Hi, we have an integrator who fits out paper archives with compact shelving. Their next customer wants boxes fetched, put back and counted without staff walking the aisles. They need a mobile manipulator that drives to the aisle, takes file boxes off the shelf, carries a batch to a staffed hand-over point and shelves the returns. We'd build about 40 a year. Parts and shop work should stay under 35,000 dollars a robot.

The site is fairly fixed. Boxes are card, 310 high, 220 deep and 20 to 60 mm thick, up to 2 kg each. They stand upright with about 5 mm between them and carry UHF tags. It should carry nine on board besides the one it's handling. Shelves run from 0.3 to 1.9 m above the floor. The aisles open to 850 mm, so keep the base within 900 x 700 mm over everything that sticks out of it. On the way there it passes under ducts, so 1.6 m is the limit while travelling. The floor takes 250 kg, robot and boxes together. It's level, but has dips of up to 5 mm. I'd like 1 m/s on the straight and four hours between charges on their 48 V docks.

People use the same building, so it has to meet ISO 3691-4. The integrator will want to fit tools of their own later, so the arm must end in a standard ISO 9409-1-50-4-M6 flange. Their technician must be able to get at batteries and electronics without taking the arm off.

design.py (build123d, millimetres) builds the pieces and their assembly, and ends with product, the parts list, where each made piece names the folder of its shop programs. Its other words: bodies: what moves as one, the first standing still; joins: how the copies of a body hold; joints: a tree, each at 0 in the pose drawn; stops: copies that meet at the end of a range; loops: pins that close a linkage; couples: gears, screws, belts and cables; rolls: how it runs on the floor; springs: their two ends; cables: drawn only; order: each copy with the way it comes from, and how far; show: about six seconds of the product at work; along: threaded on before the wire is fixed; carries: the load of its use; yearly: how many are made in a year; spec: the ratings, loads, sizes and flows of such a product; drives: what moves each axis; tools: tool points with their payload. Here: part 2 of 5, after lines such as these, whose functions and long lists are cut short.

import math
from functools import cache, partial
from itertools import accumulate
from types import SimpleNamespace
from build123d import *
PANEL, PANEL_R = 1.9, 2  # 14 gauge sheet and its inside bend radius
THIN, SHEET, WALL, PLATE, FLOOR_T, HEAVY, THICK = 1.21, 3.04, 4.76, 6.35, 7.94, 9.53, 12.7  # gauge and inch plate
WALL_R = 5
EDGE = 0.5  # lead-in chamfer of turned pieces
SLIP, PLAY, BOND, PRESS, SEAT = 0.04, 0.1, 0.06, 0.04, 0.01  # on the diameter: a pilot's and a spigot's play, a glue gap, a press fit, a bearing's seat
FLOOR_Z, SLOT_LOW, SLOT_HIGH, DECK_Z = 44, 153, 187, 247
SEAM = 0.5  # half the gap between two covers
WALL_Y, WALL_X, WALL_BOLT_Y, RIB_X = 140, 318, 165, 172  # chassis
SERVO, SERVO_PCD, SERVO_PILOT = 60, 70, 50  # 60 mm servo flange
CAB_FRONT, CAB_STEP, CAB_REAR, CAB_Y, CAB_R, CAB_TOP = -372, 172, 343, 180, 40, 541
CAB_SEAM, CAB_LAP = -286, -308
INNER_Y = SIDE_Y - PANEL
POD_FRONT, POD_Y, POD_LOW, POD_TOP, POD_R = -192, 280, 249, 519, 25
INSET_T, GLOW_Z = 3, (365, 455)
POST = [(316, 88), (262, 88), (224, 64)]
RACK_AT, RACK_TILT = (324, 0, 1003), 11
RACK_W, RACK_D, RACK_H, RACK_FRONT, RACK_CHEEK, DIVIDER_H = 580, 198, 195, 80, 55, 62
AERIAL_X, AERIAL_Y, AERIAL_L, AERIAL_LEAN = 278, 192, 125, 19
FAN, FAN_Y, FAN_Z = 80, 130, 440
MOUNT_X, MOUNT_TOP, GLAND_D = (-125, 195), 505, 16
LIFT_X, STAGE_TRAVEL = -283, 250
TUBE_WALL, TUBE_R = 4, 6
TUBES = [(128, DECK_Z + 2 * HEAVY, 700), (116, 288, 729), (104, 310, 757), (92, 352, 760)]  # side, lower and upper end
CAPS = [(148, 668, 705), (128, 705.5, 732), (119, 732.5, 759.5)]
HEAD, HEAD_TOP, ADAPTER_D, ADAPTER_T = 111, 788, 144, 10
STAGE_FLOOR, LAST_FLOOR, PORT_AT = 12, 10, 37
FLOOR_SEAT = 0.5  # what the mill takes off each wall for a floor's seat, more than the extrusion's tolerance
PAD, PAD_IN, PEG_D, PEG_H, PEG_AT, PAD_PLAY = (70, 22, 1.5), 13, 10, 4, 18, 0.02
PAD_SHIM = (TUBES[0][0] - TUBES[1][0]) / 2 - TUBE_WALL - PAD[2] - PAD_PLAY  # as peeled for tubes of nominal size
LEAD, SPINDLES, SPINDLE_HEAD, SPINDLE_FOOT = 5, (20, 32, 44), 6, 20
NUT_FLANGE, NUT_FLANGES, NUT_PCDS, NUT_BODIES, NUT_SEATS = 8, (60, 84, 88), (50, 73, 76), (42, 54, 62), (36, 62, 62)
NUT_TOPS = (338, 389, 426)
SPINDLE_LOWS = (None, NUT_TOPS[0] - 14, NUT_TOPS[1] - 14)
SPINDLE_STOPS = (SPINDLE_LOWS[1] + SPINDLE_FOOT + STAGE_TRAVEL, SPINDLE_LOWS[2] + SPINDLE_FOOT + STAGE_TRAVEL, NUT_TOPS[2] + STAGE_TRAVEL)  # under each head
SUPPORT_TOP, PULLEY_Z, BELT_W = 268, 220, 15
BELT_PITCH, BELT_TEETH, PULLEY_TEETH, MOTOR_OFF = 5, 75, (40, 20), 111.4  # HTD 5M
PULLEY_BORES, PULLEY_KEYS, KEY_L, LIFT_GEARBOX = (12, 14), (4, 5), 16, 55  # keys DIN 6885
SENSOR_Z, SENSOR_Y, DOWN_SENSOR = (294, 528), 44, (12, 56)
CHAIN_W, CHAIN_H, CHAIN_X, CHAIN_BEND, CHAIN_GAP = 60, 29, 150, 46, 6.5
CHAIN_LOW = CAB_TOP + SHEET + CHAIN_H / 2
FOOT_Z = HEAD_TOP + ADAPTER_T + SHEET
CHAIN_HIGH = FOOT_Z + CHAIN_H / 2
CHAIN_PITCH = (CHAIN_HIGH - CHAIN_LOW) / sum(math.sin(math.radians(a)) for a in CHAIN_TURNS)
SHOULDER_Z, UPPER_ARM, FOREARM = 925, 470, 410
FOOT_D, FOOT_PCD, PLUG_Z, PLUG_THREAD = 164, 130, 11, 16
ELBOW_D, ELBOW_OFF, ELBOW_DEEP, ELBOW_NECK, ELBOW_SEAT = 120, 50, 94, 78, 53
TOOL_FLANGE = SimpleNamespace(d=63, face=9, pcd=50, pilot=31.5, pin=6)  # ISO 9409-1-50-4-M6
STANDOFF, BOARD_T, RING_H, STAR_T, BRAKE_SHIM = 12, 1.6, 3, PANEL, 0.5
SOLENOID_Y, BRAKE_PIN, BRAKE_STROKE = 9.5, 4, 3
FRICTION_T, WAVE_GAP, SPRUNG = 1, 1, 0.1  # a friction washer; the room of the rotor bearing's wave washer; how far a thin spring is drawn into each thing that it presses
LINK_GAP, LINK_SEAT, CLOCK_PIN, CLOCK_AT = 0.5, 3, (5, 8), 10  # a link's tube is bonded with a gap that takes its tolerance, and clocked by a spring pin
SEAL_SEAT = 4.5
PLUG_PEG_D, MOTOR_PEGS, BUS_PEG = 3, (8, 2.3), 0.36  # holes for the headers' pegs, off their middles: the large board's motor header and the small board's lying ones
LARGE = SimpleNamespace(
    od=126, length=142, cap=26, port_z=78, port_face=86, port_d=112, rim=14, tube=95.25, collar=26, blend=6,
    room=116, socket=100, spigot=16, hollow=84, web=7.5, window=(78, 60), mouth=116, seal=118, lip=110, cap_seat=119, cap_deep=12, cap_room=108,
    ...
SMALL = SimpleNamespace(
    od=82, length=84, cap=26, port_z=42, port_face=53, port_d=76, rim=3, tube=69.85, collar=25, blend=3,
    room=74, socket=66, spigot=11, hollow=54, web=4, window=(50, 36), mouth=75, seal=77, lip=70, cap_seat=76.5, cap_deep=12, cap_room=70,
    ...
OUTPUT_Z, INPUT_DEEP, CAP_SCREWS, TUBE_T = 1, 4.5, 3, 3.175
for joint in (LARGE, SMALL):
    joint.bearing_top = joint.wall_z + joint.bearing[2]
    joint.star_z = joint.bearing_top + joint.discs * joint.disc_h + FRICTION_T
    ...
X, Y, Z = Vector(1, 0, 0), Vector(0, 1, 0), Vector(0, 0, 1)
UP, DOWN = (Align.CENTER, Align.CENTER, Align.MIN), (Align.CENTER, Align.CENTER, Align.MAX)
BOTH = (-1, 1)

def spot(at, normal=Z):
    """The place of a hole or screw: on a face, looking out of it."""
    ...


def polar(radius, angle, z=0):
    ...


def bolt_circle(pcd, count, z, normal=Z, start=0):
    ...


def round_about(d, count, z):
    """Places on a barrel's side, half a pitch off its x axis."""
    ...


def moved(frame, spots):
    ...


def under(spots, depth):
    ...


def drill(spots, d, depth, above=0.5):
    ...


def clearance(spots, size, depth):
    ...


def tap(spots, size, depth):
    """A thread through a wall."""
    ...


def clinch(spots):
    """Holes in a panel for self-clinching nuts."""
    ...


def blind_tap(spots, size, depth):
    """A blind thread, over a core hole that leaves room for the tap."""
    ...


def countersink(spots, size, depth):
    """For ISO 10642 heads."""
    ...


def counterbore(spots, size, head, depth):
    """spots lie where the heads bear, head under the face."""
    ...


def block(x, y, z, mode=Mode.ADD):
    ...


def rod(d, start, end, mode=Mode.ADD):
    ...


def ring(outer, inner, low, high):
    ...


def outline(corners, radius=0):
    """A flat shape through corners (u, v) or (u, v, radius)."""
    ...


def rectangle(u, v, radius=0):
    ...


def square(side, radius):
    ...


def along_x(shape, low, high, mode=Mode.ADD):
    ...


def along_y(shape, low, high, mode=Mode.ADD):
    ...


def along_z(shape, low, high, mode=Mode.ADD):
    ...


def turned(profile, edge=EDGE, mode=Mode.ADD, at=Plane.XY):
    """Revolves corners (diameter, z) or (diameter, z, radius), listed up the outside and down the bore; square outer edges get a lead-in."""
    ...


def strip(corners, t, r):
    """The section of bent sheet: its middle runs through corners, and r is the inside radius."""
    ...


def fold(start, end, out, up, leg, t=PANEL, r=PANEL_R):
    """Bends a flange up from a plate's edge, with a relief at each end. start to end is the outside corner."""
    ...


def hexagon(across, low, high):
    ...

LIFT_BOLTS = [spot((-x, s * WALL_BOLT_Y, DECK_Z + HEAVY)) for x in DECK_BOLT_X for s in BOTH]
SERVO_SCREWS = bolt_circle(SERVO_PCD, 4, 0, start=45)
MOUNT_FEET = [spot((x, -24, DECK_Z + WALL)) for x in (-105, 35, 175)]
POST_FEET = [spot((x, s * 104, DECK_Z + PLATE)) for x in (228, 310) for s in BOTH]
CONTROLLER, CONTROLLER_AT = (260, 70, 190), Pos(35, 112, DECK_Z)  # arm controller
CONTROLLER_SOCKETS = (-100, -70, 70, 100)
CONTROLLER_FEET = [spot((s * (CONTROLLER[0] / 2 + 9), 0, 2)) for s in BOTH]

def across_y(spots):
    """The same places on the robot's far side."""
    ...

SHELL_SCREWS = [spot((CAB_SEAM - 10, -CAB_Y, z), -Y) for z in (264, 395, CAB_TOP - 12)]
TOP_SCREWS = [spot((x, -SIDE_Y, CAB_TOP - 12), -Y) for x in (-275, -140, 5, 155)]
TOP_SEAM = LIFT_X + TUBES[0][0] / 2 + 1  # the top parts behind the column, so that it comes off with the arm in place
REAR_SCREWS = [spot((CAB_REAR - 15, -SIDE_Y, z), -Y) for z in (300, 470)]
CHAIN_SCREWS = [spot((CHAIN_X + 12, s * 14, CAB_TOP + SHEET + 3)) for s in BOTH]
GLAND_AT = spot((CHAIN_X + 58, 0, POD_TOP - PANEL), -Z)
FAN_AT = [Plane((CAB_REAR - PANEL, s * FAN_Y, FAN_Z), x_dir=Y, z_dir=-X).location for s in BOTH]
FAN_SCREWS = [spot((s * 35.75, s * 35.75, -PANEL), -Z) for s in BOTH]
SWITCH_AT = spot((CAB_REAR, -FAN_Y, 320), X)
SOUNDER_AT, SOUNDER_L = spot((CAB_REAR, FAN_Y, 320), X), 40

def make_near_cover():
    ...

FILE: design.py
def make_far_cover():
    with BuildPart() as cover:
        add(mirror(make_near_cover(), Plane.XZ, mode=Mode.PRIVATE))
    return cover.part


COLUMN_NUTS = under(SHELL_SCREWS[2:], 2 * PANEL) + under(TOP_SCREWS[:1], PANEL)
TOP_NUTS = under(TOP_SCREWS[1:], PANEL)


def make_column_cover():
    front, half = CAB_FRONT + PANEL + INSET_T + 0.3, TUBES[0][0] / 2 + 1
    with BuildPart() as cover:
        along_z(outline([(front, -INNER_Y, CAB_R - 3), (TOP_SEAM, -INNER_Y), (TOP_SEAM, INNER_Y), (front, INNER_Y, CAB_R - 3)]), CAB_TOP - PANEL, CAB_TOP)
        for s in BOTH:
            fold((CAB_LAP + 2, s * INNER_Y, CAB_TOP), (TOP_SEAM - 8, s * INNER_Y, CAB_TOP), Y * s, -Z, 21)
        along_z(rectangle((LIFT_X - half, 0), (-half, half), TUBE_R), CAB_TOP - 3, CAB_TOP, Mode.SUBTRACT)
        clinch(COLUMN_NUTS + across_y(COLUMN_NUTS))
    return cover.part


def make_top_cover():
    with BuildPart() as cover:
        along_z(rectangle((TOP_SEAM + SEAM, CAB_STEP), (-INNER_Y, INNER_Y)), CAB_TOP - PANEL, CAB_TOP)
        for s in BOTH:
            fold((TOP_SEAM + 8, s * INNER_Y, CAB_TOP), (CAB_STEP - 8, s * INNER_Y, CAB_TOP), Y * s, -Z, 21)
        fold((CAB_STEP, -INNER_Y + 8, CAB_TOP), (CAB_STEP, INNER_Y - 8, CAB_TOP), X, -Z, CAB_TOP - POD_TOP + 2)
        clinch(TOP_NUTS + across_y(TOP_NUTS) + under(CHAIN_SCREWS, SHEET + 3))
    return cover.part


def post_outline(grow=0):
    slant = math.tan(math.atan2(POST[1][1] - POST[2][1], POST[1][0] - POST[2][0]) / 2)
    half = [(POST[0][0], POST[0][1] + grow), (POST[1][0] - grow * slant, POST[1][1] + grow), (POST[2][0] - grow, POST[2][1] + grow * (1 - slant) / (1 + slant))]
    return half + [(x, -y) for x, y in half[::-1]]


def make_rear_cover():
    with BuildPart() as cover:
        along_x(rectangle((-INNER_Y, INNER_Y), (DECK_Z + SEAM, POD_TOP)), CAB_REAR - PANEL, CAB_REAR)
        fold((CAB_REAR, -INNER_Y, POD_TOP), (CAB_REAR, INNER_Y, POD_TOP), Z, -X, CAB_REAR - CAB_STEP - SEAM)
        for s in BOTH:
            fold((CAB_REAR, s * INNER_Y, DECK_Z + 25), (CAB_REAR, s * INNER_Y, POD_TOP - 25), Y * s, -X, 25)
        along_z(rectangle((0, POST[0][0] + 1), (-POST[0][1] - 1, POST[0][1] + 1), 2), POD_TOP - 3, POD_TOP, Mode.SUBTRACT)  # it slides on round the post
        for s in BOTH:
            with BuildSketch(Plane.YZ.offset(CAB_REAR)):
                with Locations((s * FAN_Y, FAN_Z)):
                    with GridLocations(0, 9, 1, 7):
                        SlotOverall(60, 5)
            extrude(amount=-PANEL, mode=Mode.SUBTRACT)
        with BuildSketch(Plane.YZ.offset(CAB_REAR)):  # air inlet
            with Locations((0, 310)):
                with GridLocations(75, 9, 2, 7):
                    SlotOverall(60, 5)
        extrude(amount=-PANEL, mode=Mode.SUBTRACT)
        drill([SWITCH_AT, SOUNDER_AT], 22.3, PANEL + 1)
        clinch(under(REAR_SCREWS + across_y(REAR_SCREWS), PANEL))
        clearance([s for at in FAN_AT for s in moved(at, FAN_SCREWS)], 4, PANEL)
    return cover.part


def make_fan():
    with BuildPart() as fan:
        along_z(square(FAN, 4), 0, 25)
        drill([spot((0, 0, 25))], FAN - 4, 26)
        rod(32, (0, 0, 2), (0, 0, 25))
        with Locations((0, 0, 23.5)):
            with PolarLocations(FAN / 4 + 6, 4):
                Box(FAN / 2 - 14, 3, 3)
        with Locations((0, 0, 11)):
            with PolarLocations(25, 7):
                Box(22, 17, 1.5, rotation=(40, 0, 0))
        clearance(under(FAN_SCREWS, PANEL), 4, 25)
    return fan.part


def make_main_switch():
    with BuildPart() as switch:
        turned([(0, -50), (19, -50), (19, -16), (22, -16), (22, 0), (36, 0), (36, 8), (0, 8)])
        block((-16, 16), (-4, 4), (8, 22))
    return switch.part


def make_sounder():
    with BuildPart() as sounder:
        turned([(0, -SOUNDER_L), (19, -SOUNDER_L), (19, -16), (22, -16), (22, 0), (30, 0), (30, 11, 2), (0, 11)])
        drill(bolt_circle(12, 6, 11), 3, 2)
    return sounder.part


def make_aerial():
    with BuildPart() as aerial:
        turned([(0, -9), (8, -9), (8, 0), (12, 0), (12, 4), (9, 4), (9, 16), (0, 16)], 0.3)
        with Locations((0, 0, 16)):
            Sphere(6)
        turned([(0, 0), (10, 0), (8, AERIAL_L, 3), (0, AERIAL_L)], 0, at=Plane((0, 0, 16), z_dir=Z.rotate(Axis.Y, -AERIAL_LEAN)))
    return aerial.part


def under_rack(x):
    return RACK_AT[2] + (RACK_AT[0] - x) * math.tan(math.radians(RACK_TILT))


def make_post():
    """Its top is cut to the rack's tilt, and the tray is welded on."""
    front, rear = POST[2][0] + PANEL, POST[0][0] + 1
    with BuildPart() as post:
        along_z(strip(post_outline(-PANEL / 2), PANEL, PANEL_R), DECK_Z + PLATE, under_rack(front))
        along_y(outline([(front, under_rack(front)), (rear, under_rack(rear)), (rear, under_rack(front))]), -RACK_W, RACK_W, Mode.SUBTRACT)
    return post.part


def make_post_back():
    y = POST[0][1] - PANEL
    with BuildPart() as back:
        along_x(rectangle((-y, y), (DECK_Z + PLATE, under_rack(POST[0][0]))), POST[0][0] - PANEL, POST[0][0])
    return back.part


def make_post_collar():
    """It fills the rear cover's notch in front of the post, and carries the arm cable's gland."""
    half = [(CAB_STEP + SEAM, POST[0][1]), (POST[1][0] - 6, POST[1][1]), (POST[1][0] - 6, POST[1][1] - 6 * (POST[1][1] - POST[2][1]) / (POST[1][0] - POST[2][0])), POST[2]]
    with BuildPart() as collar:
        along_z(outline(half + [(x, -y) for x, y in half[::-1]]), POD_TOP - PANEL, POD_TOP)
        drill([GLAND_AT], GLAND_D + 0.3, PANEL + 1)
    return collar.part


def make_cable_gland():
    with BuildPart() as gland:
        turned([(9.2, -8), (GLAND_D, -8), (GLAND_D, 0), (17, 0), (17, 20, 3), (9.2, 22)], 0.3)
        with BuildSketch(Plane.XY, Plane.XY.offset(9)):
            RegularPolygon(9, 6, major_radius=False, rotation=30)
            Circle(4.6, mode=Mode.SUBTRACT)
        extrude(amount=5)
    return gland.part


def make_post_foot():
    with BuildPart() as foot:
        along_z(rectangle((POST[2][0] - 10, POST[0][0] + 10), (-116, 116), 6), DECK_Z, DECK_Z + PLATE)
        drill([spot((275, 0, DECK_Z + PLATE))], 40, PLATE + 1)
        clearance(POST_FEET, 6, PLATE)
    return foot.part


def make_rack_tray():
    y = RACK_W / 2 - PANEL
    with BuildPart() as tray:
        along_y(strip([(-RACK_D, PANEL / 2), (-PANEL / 2, PANEL / 2), (-PANEL / 2, RACK_H)], PANEL, PANEL_R), -y, y)
    return tray.part


def make_rack_end():
    with BuildPart() as end:
        along_y(outline([(0, 0), (0, RACK_H), (-RACK_CHEEK, RACK_H), (-RACK_CHEEK, RACK_FRONT), (-RACK_D, RACK_FRONT), (-RACK_D, 0)], 2), -PANEL / 2, PANEL / 2)
    return end.part


def make_divider():
    with BuildPart() as divider:
        along_y(outline([(-PANEL, PANEL, 3), (-PANEL, DIVIDER_H), (-RACK_D, DIVIDER_H, 3), (-RACK_D, PANEL)]), -THIN / 2, THIN / 2)
    return divider.part


# Units on the mounting plate: size, side, x and z. Each has two ears and a row of keyed sockets on its face.
UNITS = {
    "Computer": ((160, 110, 55), [(-1, -30, 440)]),
    "Safety controller": ((130, 80, 42), [(-1, 115, 340)]),
    "Router": ((80, 50, 25), [(-1, 130, 470)]),
    "Gyro": ((50, 36, 22), [(-1, 130, 405)]),
    "Servo drive": ((56, 100, 38), [(1, -80, 445), (1, 4, 445), (1, 88, 445)]),
    "Contactor": ((32, 44, 40), [(1, 163, 470)]),
    "Precharge relay": ((32, 22, 20), [(1, 163, 432)]),
    "Main fuse": ((32, 22, 20), [(1, 163, 405)]),
    "Ground bar": ((64, 18, 14), [(1, 100, 380)]),
    "Converter": ((70, 40, 28), [(1, 45, 345), (1, 143, 345)]),
}
EAR, POWER_BOARD, POWER_BOARD_AT = 2, (100, 80), (1, -62, 335)
POWER_PLUGS = {"inlet": (-40, 0), "safety": (-35, -33), "front light": (-23, -33), "rear light": (-8.5, -33), "edge light": (6, -33), "near light": (18, -33), "far light": (27.5, -33),
               "sounder": (43, -20), "signals": (43, 17), "far fan": (-30, 33), "near fan": (-18, 33), "router": (12, 33), "gyro": (24, 33)}
POWER_BOARD_HOLES = [spot((a * (POWER_BOARD[0] / 2 - 5), b * (POWER_BOARD[1] / 2 - 5), BOARD_T)) for a in BOTH for b in BOTH]


def on_mount(side, x, z):
    """A unit's place: its y points up and its z away from the plate."""
    return Plane((x, side * WALL / 2, z), x_dir=X * -side, z_dir=Y * side).location


def unit_screws(size):
    return [spot((s * (size[0] / 2 + 6), 0, EAR)) for s in BOTH]


def make_unit(name):
    length, height, depth = size = UNITS[name][0]
    with BuildPart() as case:
        along_z(rectangle((-length / 2, length / 2), (-height / 2, height / 2), 2), 0, depth)
        along_z(rectangle((-length / 2 - 11, length / 2 + 11), (-7, 7), 2), 0, EAR)
        block((-length / 2 + 2, length / 2 - 2), (-height / 2 + 3, -height / 2 + 15), (depth, depth + 5))
        if name == "Servo drive":
            block((-length / 2 + 4, length / 2 - 4), (height / 2, height / 2 + 5), (6, depth - 5))  # sockets of CAN, in and out, and of its safe line
        if name == "Safety controller":
            block((-length / 2 + 2, length / 2 - 2), (height / 2 - 15, height / 2 - 3), (depth, depth + 5))  # sockets of the drives' safe lines, the encoders and the lift's sensor
        elif height > 50:
            with Locations((0, 7, depth)):
                with GridLocations(8, 0, int(length / 8) - 1, 1):
                    Box(3, height - 24, 6, mode=Mode.SUBTRACT)  # cooling fins
        clearance(unit_screws(size), 4, EAR)
    return case.part


def make_arm_controller():
    length, width, height = CONTROLLER
    with BuildPart() as case:
        along_z(rectangle((-length / 2, length / 2), (-width / 2, width / 2), 4), 0, height)
        along_z(rectangle((-length / 2 - 16, length / 2 + 16), (-20, 20), 3), 0, 2)
        with Locations(*[(x, 0, height) for x in CONTROLLER_SOCKETS]):
            Cylinder(10, 10, align=UP)  # keyed sockets
        clearance(CONTROLLER_FEET, 5, 2)
    return case.part


def make_mounting_plate():
    with BuildPart() as plate:
        along_y(rectangle(MOUNT_X, (DECK_Z, MOUNT_TOP)), -WALL / 2, WALL / 2)
        fold((MOUNT_X[0], WALL / 2, DECK_Z), (MOUNT_X[1], WALL / 2, DECK_Z), -Z, -Y, 40, WALL, WALL_R)
        along_y(rectangle((-20, 150), (272, 296), 11), -WALL, WALL, Mode.SUBTRACT)  # cable way
        clearance(MOUNT_FEET, 5, WALL)
        for size, places in UNITS.values():
            for at in places:
                tap(under(moved(on_mount(*at), unit_screws(size)), EAR), 4, WALL)
        tap(under(moved(on_mount(*POWER_BOARD_AT), POWER_BOARD_HOLES), BOARD_T), 3, WALL)
    return plate.part


def make_power_board():
    with BuildPart() as board:
        along_z(rectangle((-POWER_BOARD[0] / 2, POWER_BOARD[0] / 2), (-POWER_BOARD[1] / 2, POWER_BOARD[1] / 2)), 0, BOARD_T)
        drill(POWER_BOARD_HOLES, 3.2, BOARD_T + 1)
    return board.part


def make_standoff():
    with BuildPart() as post:
        hexagon(5, 0, STANDOFF)
        rod(3, (0, 0, -4), (0, 0, 0))
        drill([spot((0, 0, STANDOFF))], 3, 7)
    return post.part


# ================================================================ lift: its pieces stand about the column's axis, at their heights when it is down
LIFT = Pos(LIFT_X, 0, 0)
QUARTERS = [Rot(0, 0, 90 * k) for k in range(4)]
PLATE_TOP = DECK_Z + HEAVY
FLANGE_BOLTS = [spot((a * 50, b * 88, PLATE_TOP + HEAVY)) for a in BOTH for b in BOTH]
SUPPORT_SCREWS = bolt_circle(54, 4, SUPPORT_TOP - 6, start=45)
BUFFER_AT = [spot((s * 42, -s * 42, PLATE_TOP)) for s in BOTH]
MOTOR_AT = Pos(MOTOR_OFF, 0, PLATE_TOP)
PORTS = [(a * PORT_AT, b * PORT_AT) for a in BOTH for b in BOTH]
PORT_SCREWS = [spot((*p, HEAD_TOP - 14)) for p in PORTS]
LAST_FLOOR_SCREWS = [spot((*p, TUBES[3][1] - LAST_FLOOR), -Z) for p in PORTS]
FOOT_BOLTS = bolt_circle(FOOT_PCD, 4, FOOT_Z + 9, start=45)
FOOT_PIN, FOOT_PIN_L = 6, 32  # two dowels clock the arm on the head
FOOT_PINS = bolt_circle(100, 2, HEAD_TOP, start=115)
TONGUE_END = CHAIN_X - 5 * CHAIN_PITCH - LIFT_X
TONGUE_SCREWS = [spot((TONGUE_END - 46, s * 14, FOOT_Z + 3)) for s in BOTH]
SENSOR_AT = [spot((TUBES[0][0] / 2, SENSOR_Y, z), X) for z in SENSOR_Z]
DOWN_AT = spot((TUBES[0][0] / 2, -SENSOR_Y, SENSOR_Z[0]), X)
FLOOR_TOPS = [PLATE_TOP, TUBES[1][1] + STAGE_FLOOR, TUBES[2][1] + STAGE_FLOOR, TUBES[3][1]]
NUT_FACES = [FLOOR_TOPS[1], FLOOR_TOPS[2], FLOOR_TOPS[3] - LAST_FLOOR]  # where each nut's flange lies: on its floor, and the last one under it
NUT_SCREWS = [bolt_circle(NUT_PCDS[0], 4, TUBES[1][1], -Z, 45), bolt_circle(NUT_PCDS[1], 4, TUBES[2][1], -Z, 45), bolt_circle(NUT_PCDS[2], 4, FLOOR_TOPS[3], Z, 45)]
NUT_THREADS = [under(spots, t) for spots, t in zip(NUT_SCREWS, (STAGE_FLOOR, STAGE_FLOOR, LAST_FLOOR))]


def on_faces(side, z, across=(0,)):
    """Places on all four faces of a tube: x runs across the face."""
    return [q * Plane((side / 2, a, z), x_dir=Y, z_dir=X).location for q in QUARTERS for a in across]


def pad_height(k, upper):
    return TUBES[k][2] - PAD_IN if upper else FLOOR_TOPS[k] + PAD_IN


def floor_screws(k):
    return on_faces(TUBES[k][0], TUBES[k][1] + STAGE_FLOOR / 2, (-30, 30))


def cap_screws(k):
    return [on_faces(CAPS[k][0], pad_height(k, True), (a,))[q] for q, a in ((0, 40), (1, -40))]


def floor_seat(k):
    return square(TUBES[k][0] - 2 * (TUBE_WALL - FLOOR_SEAT), 3.5)


def tube_section(k):
    side = TUBES[k][0]
    if k < 3:
        return square(side, TUBE_R), [square(side - 2 * TUBE_WALL, 2)]
    half, flat = side / 2 - TUBE_WALL, 24
    room = outline([(half, -flat), (half, flat), (flat, half), (-flat, half), (-half, flat), (-half, -flat), (-flat, -half), (flat, -half)], 3)
    return square(side, TUBE_R), [room] + [Pos(p) * Circle(2.25, mode=Mode.PRIVATE) for p in PORTS]


def make_lift_tube(k):
    side, low, high = TUBES[k]
    outer, rooms = tube_section(k)
    with BuildPart() as tube:
        along_z(outer, low, high)
        for room in rooms:
            along_z(room, low, high, Mode.SUBTRACT)
        for upper in [True] * (k < 3) + [False] * (k > 0):
            drill(on_faces(side, pad_height(k, upper), (-PEG_AT, PEG_AT)), PEG_D, TUBE_WALL + 0.5)
        if k < 3:
            tap(under(cap_screws(k), (CAPS[k][0] - side) / 2), 4, TUBE_WALL)
        if k in (1, 2):
            along_z(floor_seat(k), low, FLOOR_TOPS[k], Mode.SUBTRACT)
            countersink(floor_screws(k), 4, TUBE_WALL)
        if k == 0:
            tap(SENSOR_AT, 8, TUBE_WALL)
            tap([DOWN_AT], DOWN_SENSOR[0], TUBE_WALL)
        if k == 3:
            blind_tap([spot((*p, high)) for p in PORTS] + [spot((*p, low), -Z) for p in PORTS], 6, 20)
    return tube.part


def make_lift_cap(k):
    """It narrows the gap round the next tube to half a millimetre."""
    side, low, high = CAPS[k]
    with BuildPart() as cap:
        along_z(square(side, 2), low, high)
        along_z(square(TUBES[k][0] + 0.4, TUBE_R), low, TUBES[k][2], Mode.SUBTRACT)
        along_z(square(TUBES[k + 1][0] + 1, TUBE_R), low, high, Mode.SUBTRACT)
        countersink(cap_screws(k), 4, (side - TUBES[k][0]) / 2)
    return cap.part


def make_guide_pad():
    """It lies on its shim, and its pegs carry the friction."""
    with BuildPart() as pad:
        along_z(rectangle((-PAD[0] / 2, PAD[0] / 2), (-PAD[1] / 2, PAD[1] / 2), 3), 0, PAD[2])
        for s in BOTH:
            turned([(0, -PEG_H), (PEG_D + PRESS, -PEG_H), (PEG_D + PRESS, 0, 0), (0, 0)], 0.3, at=Plane((s * PEG_AT, 0, 0)))
    return pad.part


def make_pad_shim(upper):
    """Each is peeled to the measured gap between its two tubes, which takes up 0.25 a side either way and centres the inner one.
    An upper one hangs on its pad's pegs by open slots and ends under the tube's cap: once that is lifted it is changed from above, to take up wear."""
    room = PEG_D / 2 + 0.25
    with BuildPart() as shim:
        along_z(rectangle((-PAD[0] / 2, PAD[0] / 2), (-PAD[1] / 2, PAD_IN if upper else PAD[1] / 2), 1), 0, PAD_SHIM)
        for s in BOTH:
            drill([spot((s * PEG_AT, 0, PAD_SHIM))], 2 * room, 1)
            if upper:
                block((s * PEG_AT - room, s * PEG_AT + room), (-PAD[1], 0), (0, PAD_SHIM), Mode.SUBTRACT)
    return shim.part


def make_lift_plate():
    front, rear, y = -80, MOTOR_OFF + 42, WALL_BOLT_Y + 10
    half = [(front, 120), (-36, y), (84, y), (rear, 60)]
    with BuildPart() as plate:
        along_z(outline(half + [(x, -v) for x, v in half[::-1]], 8), DECK_Z, PLATE_TOP)
        drill([spot((0, 0, PLATE_TOP))], 40.2, HEAVY + 1)
        drill([MOTOR_AT], SERVO_PILOT + 4, HEAVY + 1)  # the motor slides 2 each way to tension the belt
        drill(moved(MOTOR_AT, SERVO_SCREWS), 9, HEAVY + 1)
        clearance(moved(LIFT.inverse(), LIFT_BOLTS), 8, HEAVY)
        tap(under(FLANGE_BOLTS, HEAVY), 8, HEAVY)
        tap(BUFFER_AT, 6, HEAVY)
        tap(under(SUPPORT_SCREWS, SUPPORT_TOP - 6 - PLATE_TOP), 5, HEAVY)
    return plate.part


def make_motor_nut_plate():
    with BuildPart() as plate:
        along_z(square(SERVO + 4, 7), -HEAVY - PLATE, -HEAVY)
        drill([spot((0, 0, -HEAVY))], 40, PLATE + 1)
        tap(under(SERVO_SCREWS, HEAVY), 5, PLATE)
    return plate.part


def make_lift_flange():
    """The first tube stands on it, fillet-welded all round. Its bolts are drawn tight last, with the lift down, so that the first nut centres the column on the spindle."""
    with BuildPart() as flange:
        along_z(rectangle((-78, 78), (-102, 102), 6), PLATE_TOP, PLATE_TOP + HEAVY)
        along_z(square(TUBES[0][0] - 2 * TUBE_WALL, 2), 0, POD_TOP, Mode.SUBTRACT)
        clearance(FLANGE_BOLTS, 8, HEAVY)
    return flange.part


def floor_outline(k):
    return square(TUBES[k][0] - 2 * (TUBE_WALL - FLOOR_SEAT) - PLAY, 4)


def make_stage_floor(k):
    """It stops on the shoulder of its tube's seat, and carries that stage's nut."""
    low, high = TUBES[k][1], FLOOR_TOPS[k]
    with BuildPart() as floor:
        along_z(floor_outline(k), low, high)
        drill([spot((0, 0, high))], NUT_SEATS[k - 1], STAGE_FLOOR + 1)
        clearance(NUT_SCREWS[k - 1], 5, STAGE_FLOOR)
        blind_tap(under(floor_screws(k), TUBE_WALL - FLOOR_SEAT + PLAY / 2), 4, 11)
    return floor.part

def make_fourth_floor():
    high = FLOOR_TOPS[3]
    with BuildPart() as floor:
        along_z(square(TUBES[3][0], TUBE_R), high - LAST_FLOOR, high)
        drill([spot((0, 0, high))], NUT_SEATS[2], LAST_FLOOR + 1)
        countersink(LAST_FLOOR_SCREWS, 6, LAST_FLOOR)
        clearance(NUT_SCREWS[2], 5, LAST_FLOOR)
    return floor.part


def key_seat(k, z):
    """The floor of the keyway in the shaft that carries a pulley, whose belt has its underside at z."""
    return Plane((PULLEY_BORES[k] / 2 - PULLEY_KEYS[k] / 2 - 0.5, 0, z + BELT_W / 2), x_dir=Z, z_dir=X)


def key_top(k):
    return key_seat(k, 0).origin.X + PULLEY_KEYS[k]


def keyway(k, z):
    with BuildSketch(key_seat(k, z)) as slot:
        SlotOverall(KEY_L, PULLEY_KEYS[k])
    extrude(slot.sketch, PULLEY_KEYS[k], mode=Mode.SUBTRACT)


def make_key(k):
    with BuildPart() as key:
        with BuildSketch():
            SlotOverall(KEY_L, PULLEY_KEYS[k])
        extrude(amount=PULLEY_KEYS[k])
    return key.part


def spindle_head(k):
    """It drives the next spindle's splined bore, and is the stage's upper stop."""
    d, stop = SPINDLES[k], SPINDLE_STOPS[k]
    return [(d, stop), (d + 3, stop), (d + 3, stop + SPINDLE_HEAD)]


def make_first_spindle():
    end = PULLEY_BORES[0] - SLIP
    with BuildPart() as spindle:
        turned([(0, PULLEY_Z - 2), (end, PULLEY_Z - 2), (end, 238), (15, 238), (15, SUPPORT_TOP), (SPINDLES[0], SUPPORT_TOP), *spindle_head(0), (0, SPINDLE_STOPS[0] + SPINDLE_HEAD)])
        keyway(0, PULLEY_Z)
    return spindle.part


def make_hollow_spindle(k):
    d, low, foot, bore = SPINDLES[k], SPINDLE_LOWS[k], SPINDLES[k - 1] + PLAY, SPINDLES[k - 1] + 3 + 2 * PLAY
    with BuildPart() as spindle:
        turned([(foot, low), (d + 4, low), (d + 4, low + 10), (d, low + 10), *spindle_head(k), (bore, SPINDLE_STOPS[k] + SPINDLE_HEAD), (bore, low + SPINDLE_FOOT), (foot, low + SPINDLE_FOOT)], 0.3)
    return spindle.part


def make_lift_nut(k):
    """The upper two reach down over the nut below. The lower two hold the next spindle's collar both ways."""
    face, top, bore, body, pilot = NUT_FACES[k], NUT_TOPS[k], SPINDLES[k] + PLAY, NUT_BODIES[k], NUT_SEATS[k] - SLIP
    if k < 2:
        low, collar, neck = face - (STAGE_FLOOR, 4)[k], SPINDLES[k + 1] + 4 + PLAY, SPINDLES[k + 1] + PLAY
        outside = [(pilot, low), (pilot, face), (NUT_FLANGES[k], face), (NUT_FLANGES[k], face + NUT_FLANGE), (body, face + NUT_FLANGE), (body, top)]
        bearing = [(neck, top), (neck, top - 3.95), (collar, top - 3.95), (collar, top - 14.05), (bore, top - 14.05)]
    else:
        low = face - NUT_FLANGE
        outside = [(NUT_FLANGES[k], low), (NUT_FLANGES[k], face), (pilot, face), (pilot, top)]
        bearing = [(bore, top)]
    bell = [(bore, NUT_TOPS[k - 1] + 1), (NUT_BODIES[k - 1] + 1, NUT_TOPS[k - 1] + 1), (NUT_BODIES[k - 1] + 1, low)] if k else [(bore, low)]
    with BuildPart() as nut:
        turned(outside + bearing + bell, 0.3)
        drill(NUT_THREADS[k], 5, NUT_FLANGE + 0.5, above=0)
    return nut.part


def make_screw_support():
    with BuildPart() as case:
        along_z(square(52, 4), PLATE_TOP, SUPPORT_TOP - 0.5)
        rod(40, (0, 0, DECK_Z), (0, 0, PLATE_TOP))
        drill([spot((0, 0, SUPPORT_TOP))], 22.1, 30)
        counterbore(SUPPORT_SCREWS, 5, 6, 6)
    return case.part


def make_support_sleeve():
    with BuildPart() as sleeve:
        ring(22, 15, DECK_Z - 0.5, SUPPORT_TOP)
    return sleeve.part


def make_buffer(d, height):
    with BuildPart() as buffer:
        turned([(0, -8), (6, -8), (6, 0), (d, 0), (d, height, 1), (0, height)])
    return buffer.part


def make_sensor(d, length):
    with BuildPart() as sensor:
        turned([(0, -TUBE_WALL), (d, -TUBE_WALL), (d, length), (0, length)], 0.3)
        hexagon(d + 5, 0, 4)
    return sensor.part


def make_lift_motor():
    """Gearbox, motor, brake and encoder above the flange, which lies on z = 0."""
    with BuildPart() as case:
        along_z(square(SERVO, 2), 0, 8)
        along_z(outline([(p.X, p.Y) for p in (polar(31.5, 90 * k + a) for k in range(4) for a in (-20, 20))], 2), 8, LIFT_GEARBOX + 132)
        rod(54, (0, 0, LIFT_GEARBOX + 132), (0, 0, LIFT_GEARBOX + 156))
        rod(SERVO_PILOT - SLIP, (0, 0, -3), (0, 0, 0))
        block((24, 44), (-12, 12), (LIFT_GEARBOX + 100, LIFT_GEARBOX + 124))  # keyed socket
        drill([spot((0, 0, -3), -Z)], PULLEY_BORES[1] + PLAY, 33)
        clearance(under(SERVO_SCREWS, -8), 5, 8)
    return case.part


def make_lift_motor_shaft():
    with BuildPart() as shaft:
        rod(PULLEY_BORES[1] - SLIP, (0, 0, PULLEY_Z - 2 - PLATE_TOP), (0, 0, 29.9))
        keyway(1, PULLEY_Z - PLATE_TOP)
    return shaft.part


PULLEY_R = [BELT_PITCH * teeth / math.tau - 0.57 for teeth in PULLEY_TEETH]


def make_pulley(k):
    r, bore, half = PULLEY_R[k], PULLEY_BORES[k], PULLEY_KEYS[k] / 2 + 0.02
    with BuildPart() as pulley:
        turned([(bore, -2), (2 * r + 6, -2), (2 * r + 6, -1), (2 * r, -0.5), (2 * r, BELT_W + 0.5), (2 * r + 6, BELT_W + 1), (2 * r + 6, BELT_W + 2), (bore, BELT_W + 2)], 0)
        with Locations((0, 0, BELT_W / 2)):
            with PolarLocations(r - 0.5, PULLEY_TEETH[k], 180 / PULLEY_TEETH[k]):
                Cylinder(1.5, BELT_W, mode=Mode.SUBTRACT)
        block((0, key_top(k) + 0.3), (-half, half), (-3, BELT_W + 3), Mode.SUBTRACT)
        drill([spot((r, 0, BELT_W / 2), X)], 4, r)
    return pulley.part


def make_lift_belt():
    with BuildPart() as belt:
        for grow, mode in ((1.7, Mode.ADD), (0, Mode.SUBTRACT)):
            big, small = PULLEY_R[0] + grow, PULLEY_R[1] + grow
            angle = math.degrees(math.acos((big - small) / MOTOR_OFF))
            with BuildSketch():
                with BuildLine():
                    a, b = [polar(big, s * angle) for s in BOTH], [X * MOTOR_OFF + polar(small, s * angle) for s in BOTH]
                    ThreePointArc(a[0], (-big, 0), a[1])
                    ThreePointArc(b[0], (MOTOR_OFF + small, 0), b[1])
                    Line(a[0], b[0])
                    Line(a[1], b[1])
                make_face()
            extrude(amount=BELT_W, dir=Z, mode=mode)
    return belt.part


def make_lift_head():
    with BuildPart() as head:
        along_z(square(HEAD, 2), TUBES[3][2], HEAD_TOP)
        counterbore(PORT_SCREWS, 6, 14, 14)
        blind_tap(under(FOOT_BOLTS, FOOT_Z + 9 - HEAD_TOP), 8, 18)
        drill(FOOT_PINS, FOOT_PIN, 10)
    return head.part


def make_arm_adapter():
    with BuildPart() as adapter:
        turned([(60, HEAD_TOP), (ADAPTER_D, HEAD_TOP), (ADAPTER_D, HEAD_TOP + ADAPTER_T), (60, HEAD_TOP + ADAPTER_T)])
        clearance(under(FOOT_BOLTS, 9 + SHEET), 8, ADAPTER_T)
        drill(under(FOOT_PINS, -ADAPTER_T), FOOT_PIN, ADAPTER_T + 1)
    return adapter.part


def make_chain_tongue():
    with BuildPart() as tongue:
        with BuildSketch(Plane.XY.offset(FOOT_Z - SHEET)):
            Circle(FOOT_D / 2 - 2)
            add(rectangle((0, TONGUE_END - 16), (-CHAIN_W / 2, CHAIN_W / 2), 4))
            Circle(30, mode=Mode.SUBTRACT)
        extrude(amount=SHEET, dir=Z)
        clearance(under(FOOT_BOLTS, 9), 8, SHEET)
        clearance(under(FOOT_PINS, HEAD_TOP - FOOT_Z), FOOT_PIN, SHEET)
        clinch(under(TONGUE_SCREWS, 3))
    return tongue.part


def chain_cheeks(start, end, outer, eye=None, pin=None):
    """Two side plates from one hinge toward the next."""
    for s in BOTH:
        low, high = sorted((s * outer, s * (outer - 2.9)))
        along_y(rectangle((min(start, end), max(start, end)), (-CHAIN_H / 2, CHAIN_H / 2)), low, high)
        rod(CHAIN_H, (start, low, 0), (start, high, 0))
        if eye:
            rod(8.2, (start, low, 0), (start, high, 0), Mode.SUBTRACT)
        if pin:
            rod(8, (start, s * outer, 0), (start, s * CHAIN_W / 2, 0))


def chain_covers(start, end, half, sides=BOTH):
    for s in sides:
        block((start, end), (-half, half), (s * (CHAIN_H / 2 - 3), s * CHAIN_H / 2))


def make_chain_link():
    """It forks over the link before it at x = 0, and carries the next on its pins."""
    with BuildPart() as link:
        chain_cheeks(0, CHAIN_PITCH - CHAIN_H / 2 - 2.5, CHAIN_W / 2, eye=True)
        chain_cheeks(CHAIN_PITCH, CHAIN_H / 2 + 2.5, CHAIN_W / 2 - 3.1, pin=True)
        for s in BOTH:
            block((CHAIN_H / 2 + 2.5, CHAIN_PITCH - CHAIN_H / 2 - 2.5), (s * 26, s * 28), (-CHAIN_H / 2, CHAIN_H / 2))
        chain_covers(CHAIN_GAP, CHAIN_PITCH - CHAIN_GAP, CHAIN_W / 2 - 6.2)
        chain_covers(CHAIN_H / 2 + 2.5, CHAIN_PITCH - CHAIN_GAP, CHAIN_W / 2 - 4)
    return link.part


def make_chain_anchor():
    """The fixed end; its origin is the first hinge."""
    with BuildPart() as end:
        chain_cheeks(0, 72, CHAIN_W / 2 - 3.1, pin=True)
        chain_covers(CHAIN_GAP, 30, CHAIN_W / 2 - 4, (-1,))
        chain_covers(30, 72, CHAIN_W / 2 - 4, (1,))
        block((69, 72), (-26, 26), (-CHAIN_H / 2, CHAIN_H / 2))
        block((CHAIN_GAP, 21), (-22, 22), (-CHAIN_H / 2 - SHEET, -CHAIN_H / 2))
        clearance(moved(Pos(-CHAIN_X, 0, -CHAIN_LOW), CHAIN_SCREWS), 4, 3 + SHEET)
    return end.part


def make_chain_end():
    """The moving end; its origin is the last hinge."""
    with BuildPart() as end:
        chain_cheeks(0, -62, CHAIN_W / 2, eye=True)
        chain_covers(-62, -17, CHAIN_W / 2 - 1, (-1,))
        chain_covers(-36, -17, CHAIN_W / 2 - 1, (1,))
        clearance(moved(Pos(-TONGUE_END, 0, -CHAIN_HIGH), TONGUE_SCREWS), 4, 3)
    return end.part


# ================================================================ arm
def radial_screws(j, d):
    """Round a socket whose mouth is z = 0 and which runs toward -z."""
    return round_about(d, j.radials, -j.spigot / 2)


def port(j):
    return Plane((j.port_face, 0, j.port_z), x_dir=Z, z_dir=X).location


def gear_screws(j):
    return bolt_circle(j.gear_pcd, j.bolts, j.seat - j.gear_t, -Z, 180 / j.bolts)


def output_screws(j, z=None):
    return bolt_circle(j.out_pcd, j.bolts, OUTPUT_Z - j.web - 1 if z is None else z, -Z, 180 / j.bolts)


def input_screws(j, z):
    return bolt_circle(j.input_pcd, j.inputs, z)


def lid_screws(j):
    return round_about(j.od, CAP_SCREWS, j.length - 5)


def post_spots(j, z):
    return [spot(polar(j.posts, angle, z)) for angle in (60, 120, 240, 300)]


def solenoid_at(j):
    """On the motor case, at the tips of the claws."""
    return Pos(-j.claw, 0, j.case_end)


SOLENOID_SCREWS = [spot((-3.8, s * SOLENOID_Y, 3)) for s in BOTH]


def housing_outside(j):
    """The barrel and its side port, blended where they meet."""
    with BuildPart(mode=Mode.PRIVATE) as body:
        with Locations((0, 0, 0.5)):
            Cylinder(j.od / 2, j.length - 0.5, rotation=(0, 0, 180), align=UP)
        rod(j.port_d, (0, 0, j.port_z), (j.port_face, 0, j.port_z))
        fillet(body.edges().filter_by(GeomType.BSPLINE), j.blend)
    return body.part


def port_chamber(j, d, reach):
    """The room in the side port, outside the barrel's wall."""
    with BuildPart(mode=Mode.PRIVATE) as room:
        rod(d, (0.38 * j.od, 0, j.port_z), (reach, 0, j.port_z))
        rod(j.od, (0, 0, -1), (0, 0, j.length + 1), Mode.SUBTRACT)
        rod(j.window[1], (0.3 * j.od, 0, j.window[0]), (j.od / 2 + 0.3, 0, j.window[0]))
    return room.part


CAST_STOCK = 2


def make_housing(j):
    ring_top = j.ring_z + j.ring
    with BuildPart() as housing:
        add(housing_outside(j))
        add(port_chamber(j, j.socket - 2 * CAST_STOCK, j.port_face + 1), mode=Mode.SUBTRACT)
        turned([(0, 0), (j.seal + 2, 0), (j.seal, 1), (j.seal, SEAL_SEAT), (j.mouth, SEAL_SEAT), (j.mouth, j.ring_z), (j.pilot + 2 * EDGE, j.ring_z), (j.pilot, j.ring_z + EDGE), (j.pilot, ring_top),
                (j.room, ring_top, 3), (j.room, j.length - j.cap_deep), (j.cap_seat, j.length - j.cap_deep), (j.cap_seat, j.length - EDGE), (j.cap_seat + 2 * EDGE, j.length), (0, j.length)], 0, Mode.SUBTRACT)
        turned([(0, -j.spigot - 0.3), (j.socket, -j.spigot - 0.3), (j.socket, -EDGE), (j.socket + 2 * EDGE, 0), (0, 0)], 0, Mode.SUBTRACT, Plane(port(j)))
        tap(under(gear_screws(j), j.gear_t + j.case_t), j.screw, j.ring)
        countersink(moved(port(j), radial_screws(j, j.port_d)), j.screw, (j.port_d - j.socket) / 2)
        countersink(lid_screws(j), 3, (j.od - j.cap_seat) / 2)
    return housing.part


def make_joint_cap(j, height):
    """Its origin lies on the housing's end; the step at the end of its spigot is the O-ring's gland."""
    seat, gland = j.cap_seat - PLAY, j.cap_seat - 2.4
    with BuildPart() as cap:
        turned([(j.cap_room, 0.2 - j.cap_deep), (gland, 0.2 - j.cap_deep), (gland, 2.2 - j.cap_deep), (seat, 2.2 - j.cap_deep), (seat, 0), (j.od, 0), (j.od, height, 6), (0, height), (0, height - 2), (j.cap_room, height - 2, 2)], 0.3)
        tap(under(moved(Pos(0, 0, -j.length), lid_screws(j)), (j.od - seat) / 2), 3, (seat - j.cap_room) / 2)
    return cap.part


def make_o_ring(j):
    with BuildPart() as seal:
        Torus(j.cap_seat / 2 - 0.45, 0.75)
    return seal.part


def make_lip_seal(j):
    with BuildPart() as seal:
        lip, back, low = j.lip - 0.5, j.seal + 0.2, SEAL_SEAT - 3  # drawn free: both are pressed
        turned([(lip, low), (back, low), (back, SEAL_SEAT), (j.lip + 2.5, SEAL_SEAT), (lip, low + 1)], 0.3)
    return seal.part


def flange_top(j):
    """What every output flange shows its reducer: seal land, pilot and the cable tube's seat."""
    return [(j.od, 0), (j.lip, 0), (j.lip, 5), (j.gear_body + 2, 5), (j.gear_body + 2, OUTPUT_Z + 2), (j.out_d + SLIP, OUTPUT_Z + 2), (j.out_d + SLIP, OUTPUT_Z), (j.duct + BOND, OUTPUT_Z)]


def make_output_flange(j):
    low, spigot = -j.rim - j.spigot, j.socket - PLAY
    with BuildPart() as flange:
        turned([(j.hollow, low), (spigot, low), (spigot, -j.rim), (j.od, -j.rim), *flange_top(j), (j.duct + BOND, -j.web), (j.hollow, -j.web)])
        clearance(output_screws(j), j.screw, j.web + 1)
        tap(moved(Pos(0, 0, -j.rim), radial_screws(j, spigot)), j.screw, (spigot - j.hollow) / 2)
    return flange.part


TOOL_SCREWS = bolt_circle(TOOL_FLANGE.pcd, 4, -PLATE, -Z, 45)
TOOL_PIN = spot((TOOL_FLANGE.pcd / 2, 0, 0), -Z)


def make_tool_flange():
    j, face = SMALL, -TOOL_FLANGE.face
    with BuildPart() as flange:
        turned([(TOOL_FLANGE.pilot, face), (TOOL_FLANGE.d, face), (TOOL_FLANGE.d, -j.rim), (j.od, -j.rim), *flange_top(j), (j.duct + BOND, -j.web), (TOOL_FLANGE.pilot, -j.web)])
        counterbore(output_screws(j), j.screw, -face - j.web, j.web + 1)
        blind_tap(under(moved(Pos(0, 0, face), TOOL_SCREWS), PLATE), 6, 7.5)
        drill([Pos(0, 0, face) * TOOL_PIN], TOOL_FLANGE.pin, TOOL_FLANGE.face + OUTPUT_Z + 3)
    return flange.part


def make_reducer(j):
    with BuildPart() as case:
        low = j.seat - j.gear_t
        turned([(j.out_d + 0.2, OUTPUT_Z + 3), (j.gear_body, OUTPUT_Z + 3), (j.gear_body, low), (j.gear_d, low), (j.gear_d, j.seat), (j.gear_body - SLIP, j.seat), (j.gear_body - SLIP, j.gear_end),
                (j.gear_shaft + 0.2, j.gear_end), (j.gear_shaft + 0.2, j.seat - 2), (j.out_d + 0.2, j.seat - 2)])
        clearance(gear_screws(j), j.screw, j.gear_t)
    return case.part


def make_reducer_output(j):
    with BuildPart() as output:
        turned([(j.gear_shaft + 0.2, OUTPUT_Z), (j.out_d, OUTPUT_Z), (j.out_d, j.seat - 2.1), (j.gear_shaft + 0.2, j.seat - 2.1)])
        drill(output_screws(j, OUTPUT_Z), j.screw, j.out_deep + 1)
    return output.part


def make_wave_generator(j):
    with BuildPart() as shaft:
        turned([(j.gear_bore, OUTPUT_Z + 1), (j.gear_shaft, OUTPUT_Z + 1), (j.gear_shaft, j.gear_end + 0.1), (j.input_d, j.gear_end + 0.1), (j.input_d, j.input_end), (j.gear_bore, j.input_end)], 0.3)
        drill(input_screws(j, j.input_end), 3, INPUT_DEEP)
    return shaft.part


def make_motor_case(j):
    """Its land centres gear and motor in the housing's bored ring, and so the output flange in its seal. The bearing's outer ring slides in its seat, under a wave washer."""
    outer, stack_top, seat_top = j.bearing[1], j.stack_z + j.stack, j.bearing_top + WAVE_GAP
    land = [(j.pilot - SLIP, j.ring_z), (j.pilot - SLIP, j.ring_z + j.ring - 2), (j.case_d, j.ring_z + j.ring)]
    with BuildPart() as case:
        turned([(j.gear_body, j.seat), (j.gear_d, j.seat), (j.gear_d, j.ring_z), *land, (j.case_d, j.case_end), (outer - 3, j.case_end), (outer - 3, seat_top), (outer + SEAT, seat_top),
                (outer + SEAT, j.wall_z), (j.coil_room, j.wall_z), (j.coil_room, stack_top), (j.motor_d + BOND, stack_top), (j.motor_d + BOND, j.gear_end + 1), (j.gear_body, j.gear_end + 1)], 0.3)
        clearance(under(gear_screws(j), j.gear_t), j.screw, j.case_t)
        blind_tap(post_spots(j, j.case_end) + under(moved(solenoid_at(j), SOLENOID_SCREWS), 3), 3, 5)
        drill([spot((0, j.lead[0], j.case_end))], j.lead[1], j.case_end - j.wall_z + 1)
    return case.part


def make_stator(j):
    low, high, outer, inner = j.stack_z, j.stack_z + j.stack, j.coil_room - 1.4, j.gap_d + 2.6
    with BuildPart() as stator:
        turned([(inner, low - j.coil), (outer, low - j.coil), (outer, low), (j.motor_d, low), (j.motor_d, high), (outer, high), (outer, high + j.coil), (inner, high + j.coil), (inner, high), (j.gap_d, high), (j.gap_d, low), (inner, low)], 0.4)
    return stator.part


def make_rotor(j):
    with BuildPart() as rotor:
        turned([(j.rotor_bore, j.stack_z - 2), (j.gap_d - 1.2, j.stack_z - 2), (j.gap_d - 1.2, j.stack_z + j.stack + 2), (j.rotor_bore, j.stack_z + j.stack + 2)], 0.3)
    return rotor.part


def rotor_shaft_blank(j):
    journal, hub, flange, top = j.bearing[0], j.rotor_bore - BOND, max(j.input_d, j.rotor_bore) + 4, j.hub_z + RING_H
    shoulder, (_, steady, width) = j.rotor_bore + 0.8, j.steady
    with BuildPart(mode=Mode.PRIVATE) as shaft:
        turned([(j.input_d + SLIP, j.input_end - 1.5), (flange, j.input_end - 1.5), (flange, j.input_end + 3), (shoulder, j.input_end + 3), (shoulder, j.stack_z - 2), (hub, j.stack_z - 2), (hub, j.hub_top), (journal + 2.5, j.hub_top),
                (journal + 2.5, j.wall_z), (journal + SEAT, j.wall_z), (journal + SEAT, j.bearing_top), (journal - SLIP, j.bearing_top + 1), (journal - SLIP, j.hub_z), (j.stem - BOND, j.hub_z), (j.stem - BOND, top), (j.bore, top),
                (j.bore, j.steady_z + width + 2), (steady - 3, j.steady_z + width + 0.3), (steady - 3, j.steady_z + width), (steady - SEAT, j.steady_z + width), (steady - SEAT, j.steady_z), (steady + 1, j.steady_z - 1), (steady + 1, j.input_end),
                (j.input_d + SLIP, j.input_end)], 0.3)
        clearance(input_screws(j, j.input_seat), 3, j.input_seat - j.input_end)
    return shaft.part


def make_rotor_shaft(j):
    """The brake star turns on it above the bearing, under a circlip in a groove to DIN 471. The cable tube's bearing sits in its bore.
    The encoder's magnet ring slides onto its stem, down to the shoulder, and is bonded there with epoxy paste."""
    low, high = j.groove_z, j.groove_z + j.clip.slot
    with BuildPart() as shaft:
        add(rotor_shaft_blank(j))
        turned([(j.clip.groove, low), (j.magnet, low), (j.magnet, high), (j.clip.groove, high)], 0, Mode.SUBTRACT)
    return shaft.part


def make_circlip(size):
    inner, across = size.groove / 2, (size.gap + size.wide) / 2
    down, hanging = math.sqrt((inner + size.lug - size.hole) ** 2 - across**2), (Align.CENTER, Align.MAX)
    with BuildPart() as clip:
        with BuildSketch() as flat:
            with Locations((0, 0.2 * size.back)):
                Circle(inner + 0.8 * size.back)
            with Locations(*[(s * across, -0.6 * inner) for s in BOTH]):
                Rectangle(size.wide, inner + size.lug, align=hanging)
            Circle(inner + size.lug, mode=Mode.INTERSECT)
            Circle(inner, mode=Mode.SUBTRACT)
            Rectangle(size.gap, inner + 2 * size.lug, align=hanging, mode=Mode.SUBTRACT)
            fillet(flat.vertices(), 0.15 * size.back)
            with Locations(*[(s * across, -down) for s in BOTH]):
                Circle(size.hole / 2, mode=Mode.SUBTRACT)  # for the pliers
        extrude(amount=size.t)
    return clip.part


def make_bearing_ring(size, outer):
    bore, outside, width = size
    land = bore + 0.32 * (outside - bore) + 0.1 * outer
    track = [(land, 0), (land, 0.3 * width), (land + 0.3 * (outside - bore), 0.5 * width), (land, 0.7 * width), (land, width)]
    with BuildPart() as race:
        turned([(outside, 0), (outside, width), *track[::-1]] if outer else [(bore, 0), *track, (bore, width)], 0.2)
    return race.part


def make_wave_washer(j):
    outer, t = j.bearing[1] - 0.2, 0.25
    low, high, r = t / 2 - SPRUNG, WAVE_GAP + SPRUNG - t / 2, outer / 2
    with BuildPart() as washer:
        along_y(strip([(-r - 1, low), (1.5 - r, low), (-r / 2, high), (r / 2, low), (r - 1.5, high), (r + 1, high)], t, 2), -outer, outer)
        with BuildSketch(Plane.XY.offset(-1)):
            Circle(r)
            Circle(j.magnet / 2 + 0.3, mode=Mode.SUBTRACT)
        extrude(amount=WAVE_GAP + 2, mode=Mode.INTERSECT)
    return washer.part


def make_disc_spring(j):
    """The large stack presses with 430 N, and still with 360 N after 0.6 of wear; the small one with 90 N. A thicker shim under the circlip takes wear up."""
    bore, low, high = j.bearing[0] + 0.2, -SPRUNG / 2, j.disc_h + SPRUNG / 2
    with BuildPart() as disc:
        turned([(bore, low), (j.magnet, high - j.disc_t), (j.magnet, high), (bore, low + j.disc_t)], 0)
    return disc.part


def make_brake_star(j):
    """It is clamped between two friction washers. When the pin catches it at speed it slips, at 2.4 N m in the large joints and 0.35 in the small, which spares the reducers.
    Its claws leave the pin 14 degrees in the large joints and 19 in the small, so that the tool sinks 4 mm at full reach when the power fails."""
    root, tip = (w / 2 for w in j.claw_w)
    claw = [Vector(j.claw_root, -root), Vector(j.claw, -tip), Vector(j.claw, tip), Vector(j.claw_root, root)]
    corners = [tuple(p.rotate(Axis.Z, 360 * (k + 0.5) / j.claws))[:2] for k in range(j.claws) for p in claw]
    with BuildPart() as star:
        along_z(outline(corners), 0, STAR_T)
        fillet(star.edges().filter_by(Axis.Z), 1)
        Hole(j.bearing[0] / 2)
    return star.part


PIN_UP = 0.6 + BRAKE_STROKE  # the pin's tip over the motor case


def make_solenoid():
    """Upright, with its pin drawn up clear of the claws, as it is while the joint runs."""
    with BuildPart() as frame:
        along_z(outline([(-0.7, -13), (-0.7, 13), (-6.8, 13), (-6.8, -13)], 2.5), 0, 3)
        block((-6.8, -0.7), (-5.5, 5.5), (3, 8))
        block((-6.8, 6.5), (-5.5, 5.5), (PIN_UP + 0.4, 24))
        drill([spot((3, 0, PIN_UP + 0.4), -Z)], BRAKE_PIN + PLAY, 15)
        clearance(SOLENOID_SCREWS, 3, 3)
    return frame.part


def make_brake_pin():
    with BuildPart() as pin:
        rod(BRAKE_PIN, (3, 0, PIN_UP), (3, 0, PIN_UP + 15.4))
    return pin.part


def make_magnet_ring(outer, bore):
    with BuildPart() as magnet:
        turned([(bore, 0), (outer, 0), (outer, RING_H), (bore, RING_H)], 0.3)
    return magnet.part


def make_cable_tube(j):
    """It turns with the output, and brings that angle back to the board. Its collar stops on the flange, and its journal runs in a bearing inside the rotor shaft."""
    journal, collar, top = j.steady[0] - 2 * SEAT, j.steady[0] + 1.5, j.steady_z + j.steady[2]
    with BuildPart() as tube:
        turned([(j.duct_bore, -j.web), (j.duct, -j.web), (j.duct, OUTPUT_Z), (collar, OUTPUT_Z), (collar, OUTPUT_Z + 2), (journal, OUTPUT_Z + 2), (journal, top + 0.3), (j.duct, top + 2), (j.duct, j.duct_end), (j.duct_bore, j.duct_end)], 0.2)
    return tube.part


def board_notch(j):
    return -j.claw + 7, 6.5


def plug_at(j, name):
    """On the board's top; a lying header's mouth looks along y."""
    x, y, turn = j.plugs[name]
    return Pos(x, y, BOARD_T) * Rot(0, 0, turn)


def make_joint_board(j):
    notch_x, notch_y = board_notch(j)
    with BuildPart() as board:
        ring(j.board, j.duct + 2, 0, BOARD_T)
        along_z(rectangle((-j.board, notch_x), (-notch_y, notch_y), 1), 0, BOARD_T, Mode.SUBTRACT)
        along_z(rectangle((-j.lead[1] / 2, j.lead[1] / 2), (j.lead[0] - j.lead[1] / 2, j.board), 1), 0, BOARD_T, Mode.SUBTRACT)  # for the motor's lead
        drill(post_spots(j, BOARD_T), 3.2, BOARD_T + 1)
        if j is LARGE:
            drill([plug_at(j, "motor") * Pos(s * MOTOR_PEGS[0], -MOTOR_PEGS[1]) for s in BOTH], PLUG_PEG_D, BOARD_T + 1)
        else:
            drill([plug_at(j, name) * Pos(0, BUS_PEG) for name in ("centre", "port")], PLUG_PEG_D, BOARD_T + 1)
    return board.part


def clock_pin(j, z):
    """The outer end of the pin that crosses a link's tube at that height."""
    side = math.copysign(1, j.clock)
    return spot((side * j.tube / 2 + j.clock, 0, z), X * side)


ELBOW_PIN = Plane((ELBOW_SEAT, 0, -ELBOW_OFF), x_dir=-Z, z_dir=X).location * clock_pin(SMALL, CLOCK_AT)


def make_arm_collar(j):
    """Its spigot points to -z; the link's tube is bonded into the other end."""
    spigot, seat = j.socket - PLAY, j.tube + LINK_GAP
    flare = [(j.port_d, 9, 5), (j.tube + 7, 18, 14), (j.tube + 4, j.collar)] if j is LARGE else [(j.port_d, 10, 20), (j.tube + 3, j.collar)]
    bore = min(j.hollow, j.tube - 2 * TUBE_T)
    with BuildPart() as collar:
        turned([(bore, -j.spigot), (spigot, -j.spigot), (spigot, 0), (j.port_d, 0), *flare, (seat, j.collar), (seat, LINK_SEAT), (bore, LINK_SEAT)])
        drill([clock_pin(j, LINK_SEAT + CLOCK_AT)], *CLOCK_PIN, above=4)
        tap(radial_screws(j, spigot), j.screw, (spigot - bore) / 2)
    return collar.part


UPPER_TUBE = UPPER_ARM - 2 * (LARGE.port_face + LINK_SEAT)
FORE_TUBE = FOREARM - ELBOW_SEAT - SMALL.port_face - LINK_SEAT


def make_arm_tube(j, length):
    with BuildPart() as tube:
        ring(j.tube, j.tube - 2 * TUBE_T, 0, length)
        drill([clock_pin(j, z) for z in (CLOCK_AT, length - CLOCK_AT)], CLOCK_PIN[0], CLOCK_PIN[1] + 2)
    return tube.part


def elbow_body(wall, top, reach, socket=None):
    """The elbow's outside, or with wall its room: a domed barrel under z = 0, and a neck along x."""
    d, dome = ELBOW_D - 2 * wall, ELBOW_D / 2 - wall - 3
    mouth = [(d, -LARGE.spigot - 12), (socket, -LARGE.spigot - 4), (socket, top)] if socket else [(d, top)]
    neck = [(SMALL.tube - 6, 0), (SMALL.tube - 6, reach)] if wall else [(SMALL.tube + 16, 0), (SMALL.tube + 7, reach)]
    with BuildPart(mode=Mode.PRIVATE) as body:
        turned([(0, wall - ELBOW_DEEP), (d, wall - ELBOW_DEEP, dome), *mouth, (0, top)], 0, at=Plane((0, 0, 0), x_dir=-X, z_dir=Z))
        turned([(0, 0), *neck, (0, reach)], 0, at=Plane((0, 0, -ELBOW_OFF), x_dir=Z, z_dir=X))
    return body.part


def make_elbow():
    j, seat = LARGE, SMALL.tube + LINK_GAP
    with BuildPart() as elbow:
        add(elbow_body(0, 0, ELBOW_NECK))
        add(elbow_body(5, 1, ELBOW_NECK + 1, j.socket - 2 * CAST_STOCK), mode=Mode.SUBTRACT)
        turned([(0, -j.spigot - 0.3), (j.socket, -j.spigot - 0.3), (j.socket, -EDGE), (j.socket + 2 * EDGE, 0), (0, 0)], 0, Mode.SUBTRACT)
        turned([(0, ELBOW_SEAT), (seat, ELBOW_SEAT), (seat, ELBOW_NECK - EDGE), (seat + 2 * EDGE, ELBOW_NECK), (0, ELBOW_NECK)], 0, Mode.SUBTRACT, Plane((0, 0, -ELBOW_OFF), x_dir=Y, z_dir=X))
        countersink(radial_screws(j, ELBOW_D), j.screw, (ELBOW_D - j.socket) / 2)
        drill([ELBOW_PIN], *CLOCK_PIN, above=4)
    return elbow.part


FOOT_TOP = SHOULDER_Z - LARGE.port_z - LARGE.rim
FOOT_SCREWS = moved(Pos(0, 0, FOOT_TOP), radial_screws(LARGE, LARGE.od))
SCALLOP_D, PLUG_W = 19, 26


def foot_notches():
    """Scallops round the bolts' heads and a flat for the plug, each with its floor."""
    reach = FOOT_D / 2 + 9
    scallop = rectangle((FOOT_PCD / 2 - SCALLOP_D / 2, reach), (-SCALLOP_D / 2, SCALLOP_D / 2), SCALLOP_D / 2 - 1)
    return [(q * Rot(0, 0, 45) * scallop, FOOT_Z + 9) for q in QUARTERS] + [(rectangle((LARGE.od / 2 - 1, reach), (-PLUG_W / 2 - 6, PLUG_W / 2 + 6), 7), FOOT_Z)]


def make_arm_foot():
    j = LARGE
    with BuildPart() as foot:
        turned([(j.hollow, FOOT_Z), (FOOT_D, FOOT_Z), (FOOT_D, FOOT_Z + 2), (FOOT_D - 6, FOOT_Z + 9), (j.od, FOOT_Z + 14, 6), (j.od, FOOT_TOP), (j.socket, FOOT_TOP), (j.socket, FOOT_TOP - j.spigot - 0.3), (j.hollow, FOOT_TOP - j.spigot - 0.3)])
        clearance(FOOT_BOLTS, 8, 9)
        drill([s * Pos(0, 0, FOOT_Z - HEAD_TOP) * Rot(180, 0, 0) for s in FOOT_PINS], FOOT_PIN, 11)
        for notch, floor in foot_notches():
            along_z(notch, floor, FOOT_TOP, Mode.SUBTRACT)
        tap([spot((j.od / 2 - 1, 0, FOOT_Z + PLUG_Z), X)], PLUG_THREAD, (j.od - j.hollow) / 2)
        countersink(FOOT_SCREWS, j.screw, (j.od - j.socket) / 2)
    return foot.part


def make_arm_socket():
    """Its origin lies on the foot's flat."""
    with BuildPart() as socket:
        turned([(13, -11), (PLUG_THREAD, -11), (PLUG_THREAD, 0), (19, 0), (19, 9), (13, 9)], 0.3)
    return socket.part


def make_arm_plug():
    with BuildPart() as plug:
        rod(19, (9, 0, 0), (24, 0, 0))
        along_y(rectangle((14, 46), (0.5 - PLUG_Z, 29.5 - PLUG_Z), 12), -PLUG_W / 2, PLUG_W / 2)
        rod(12.9, (2, 0, 0), (9, 0, 0))
    return plug.part
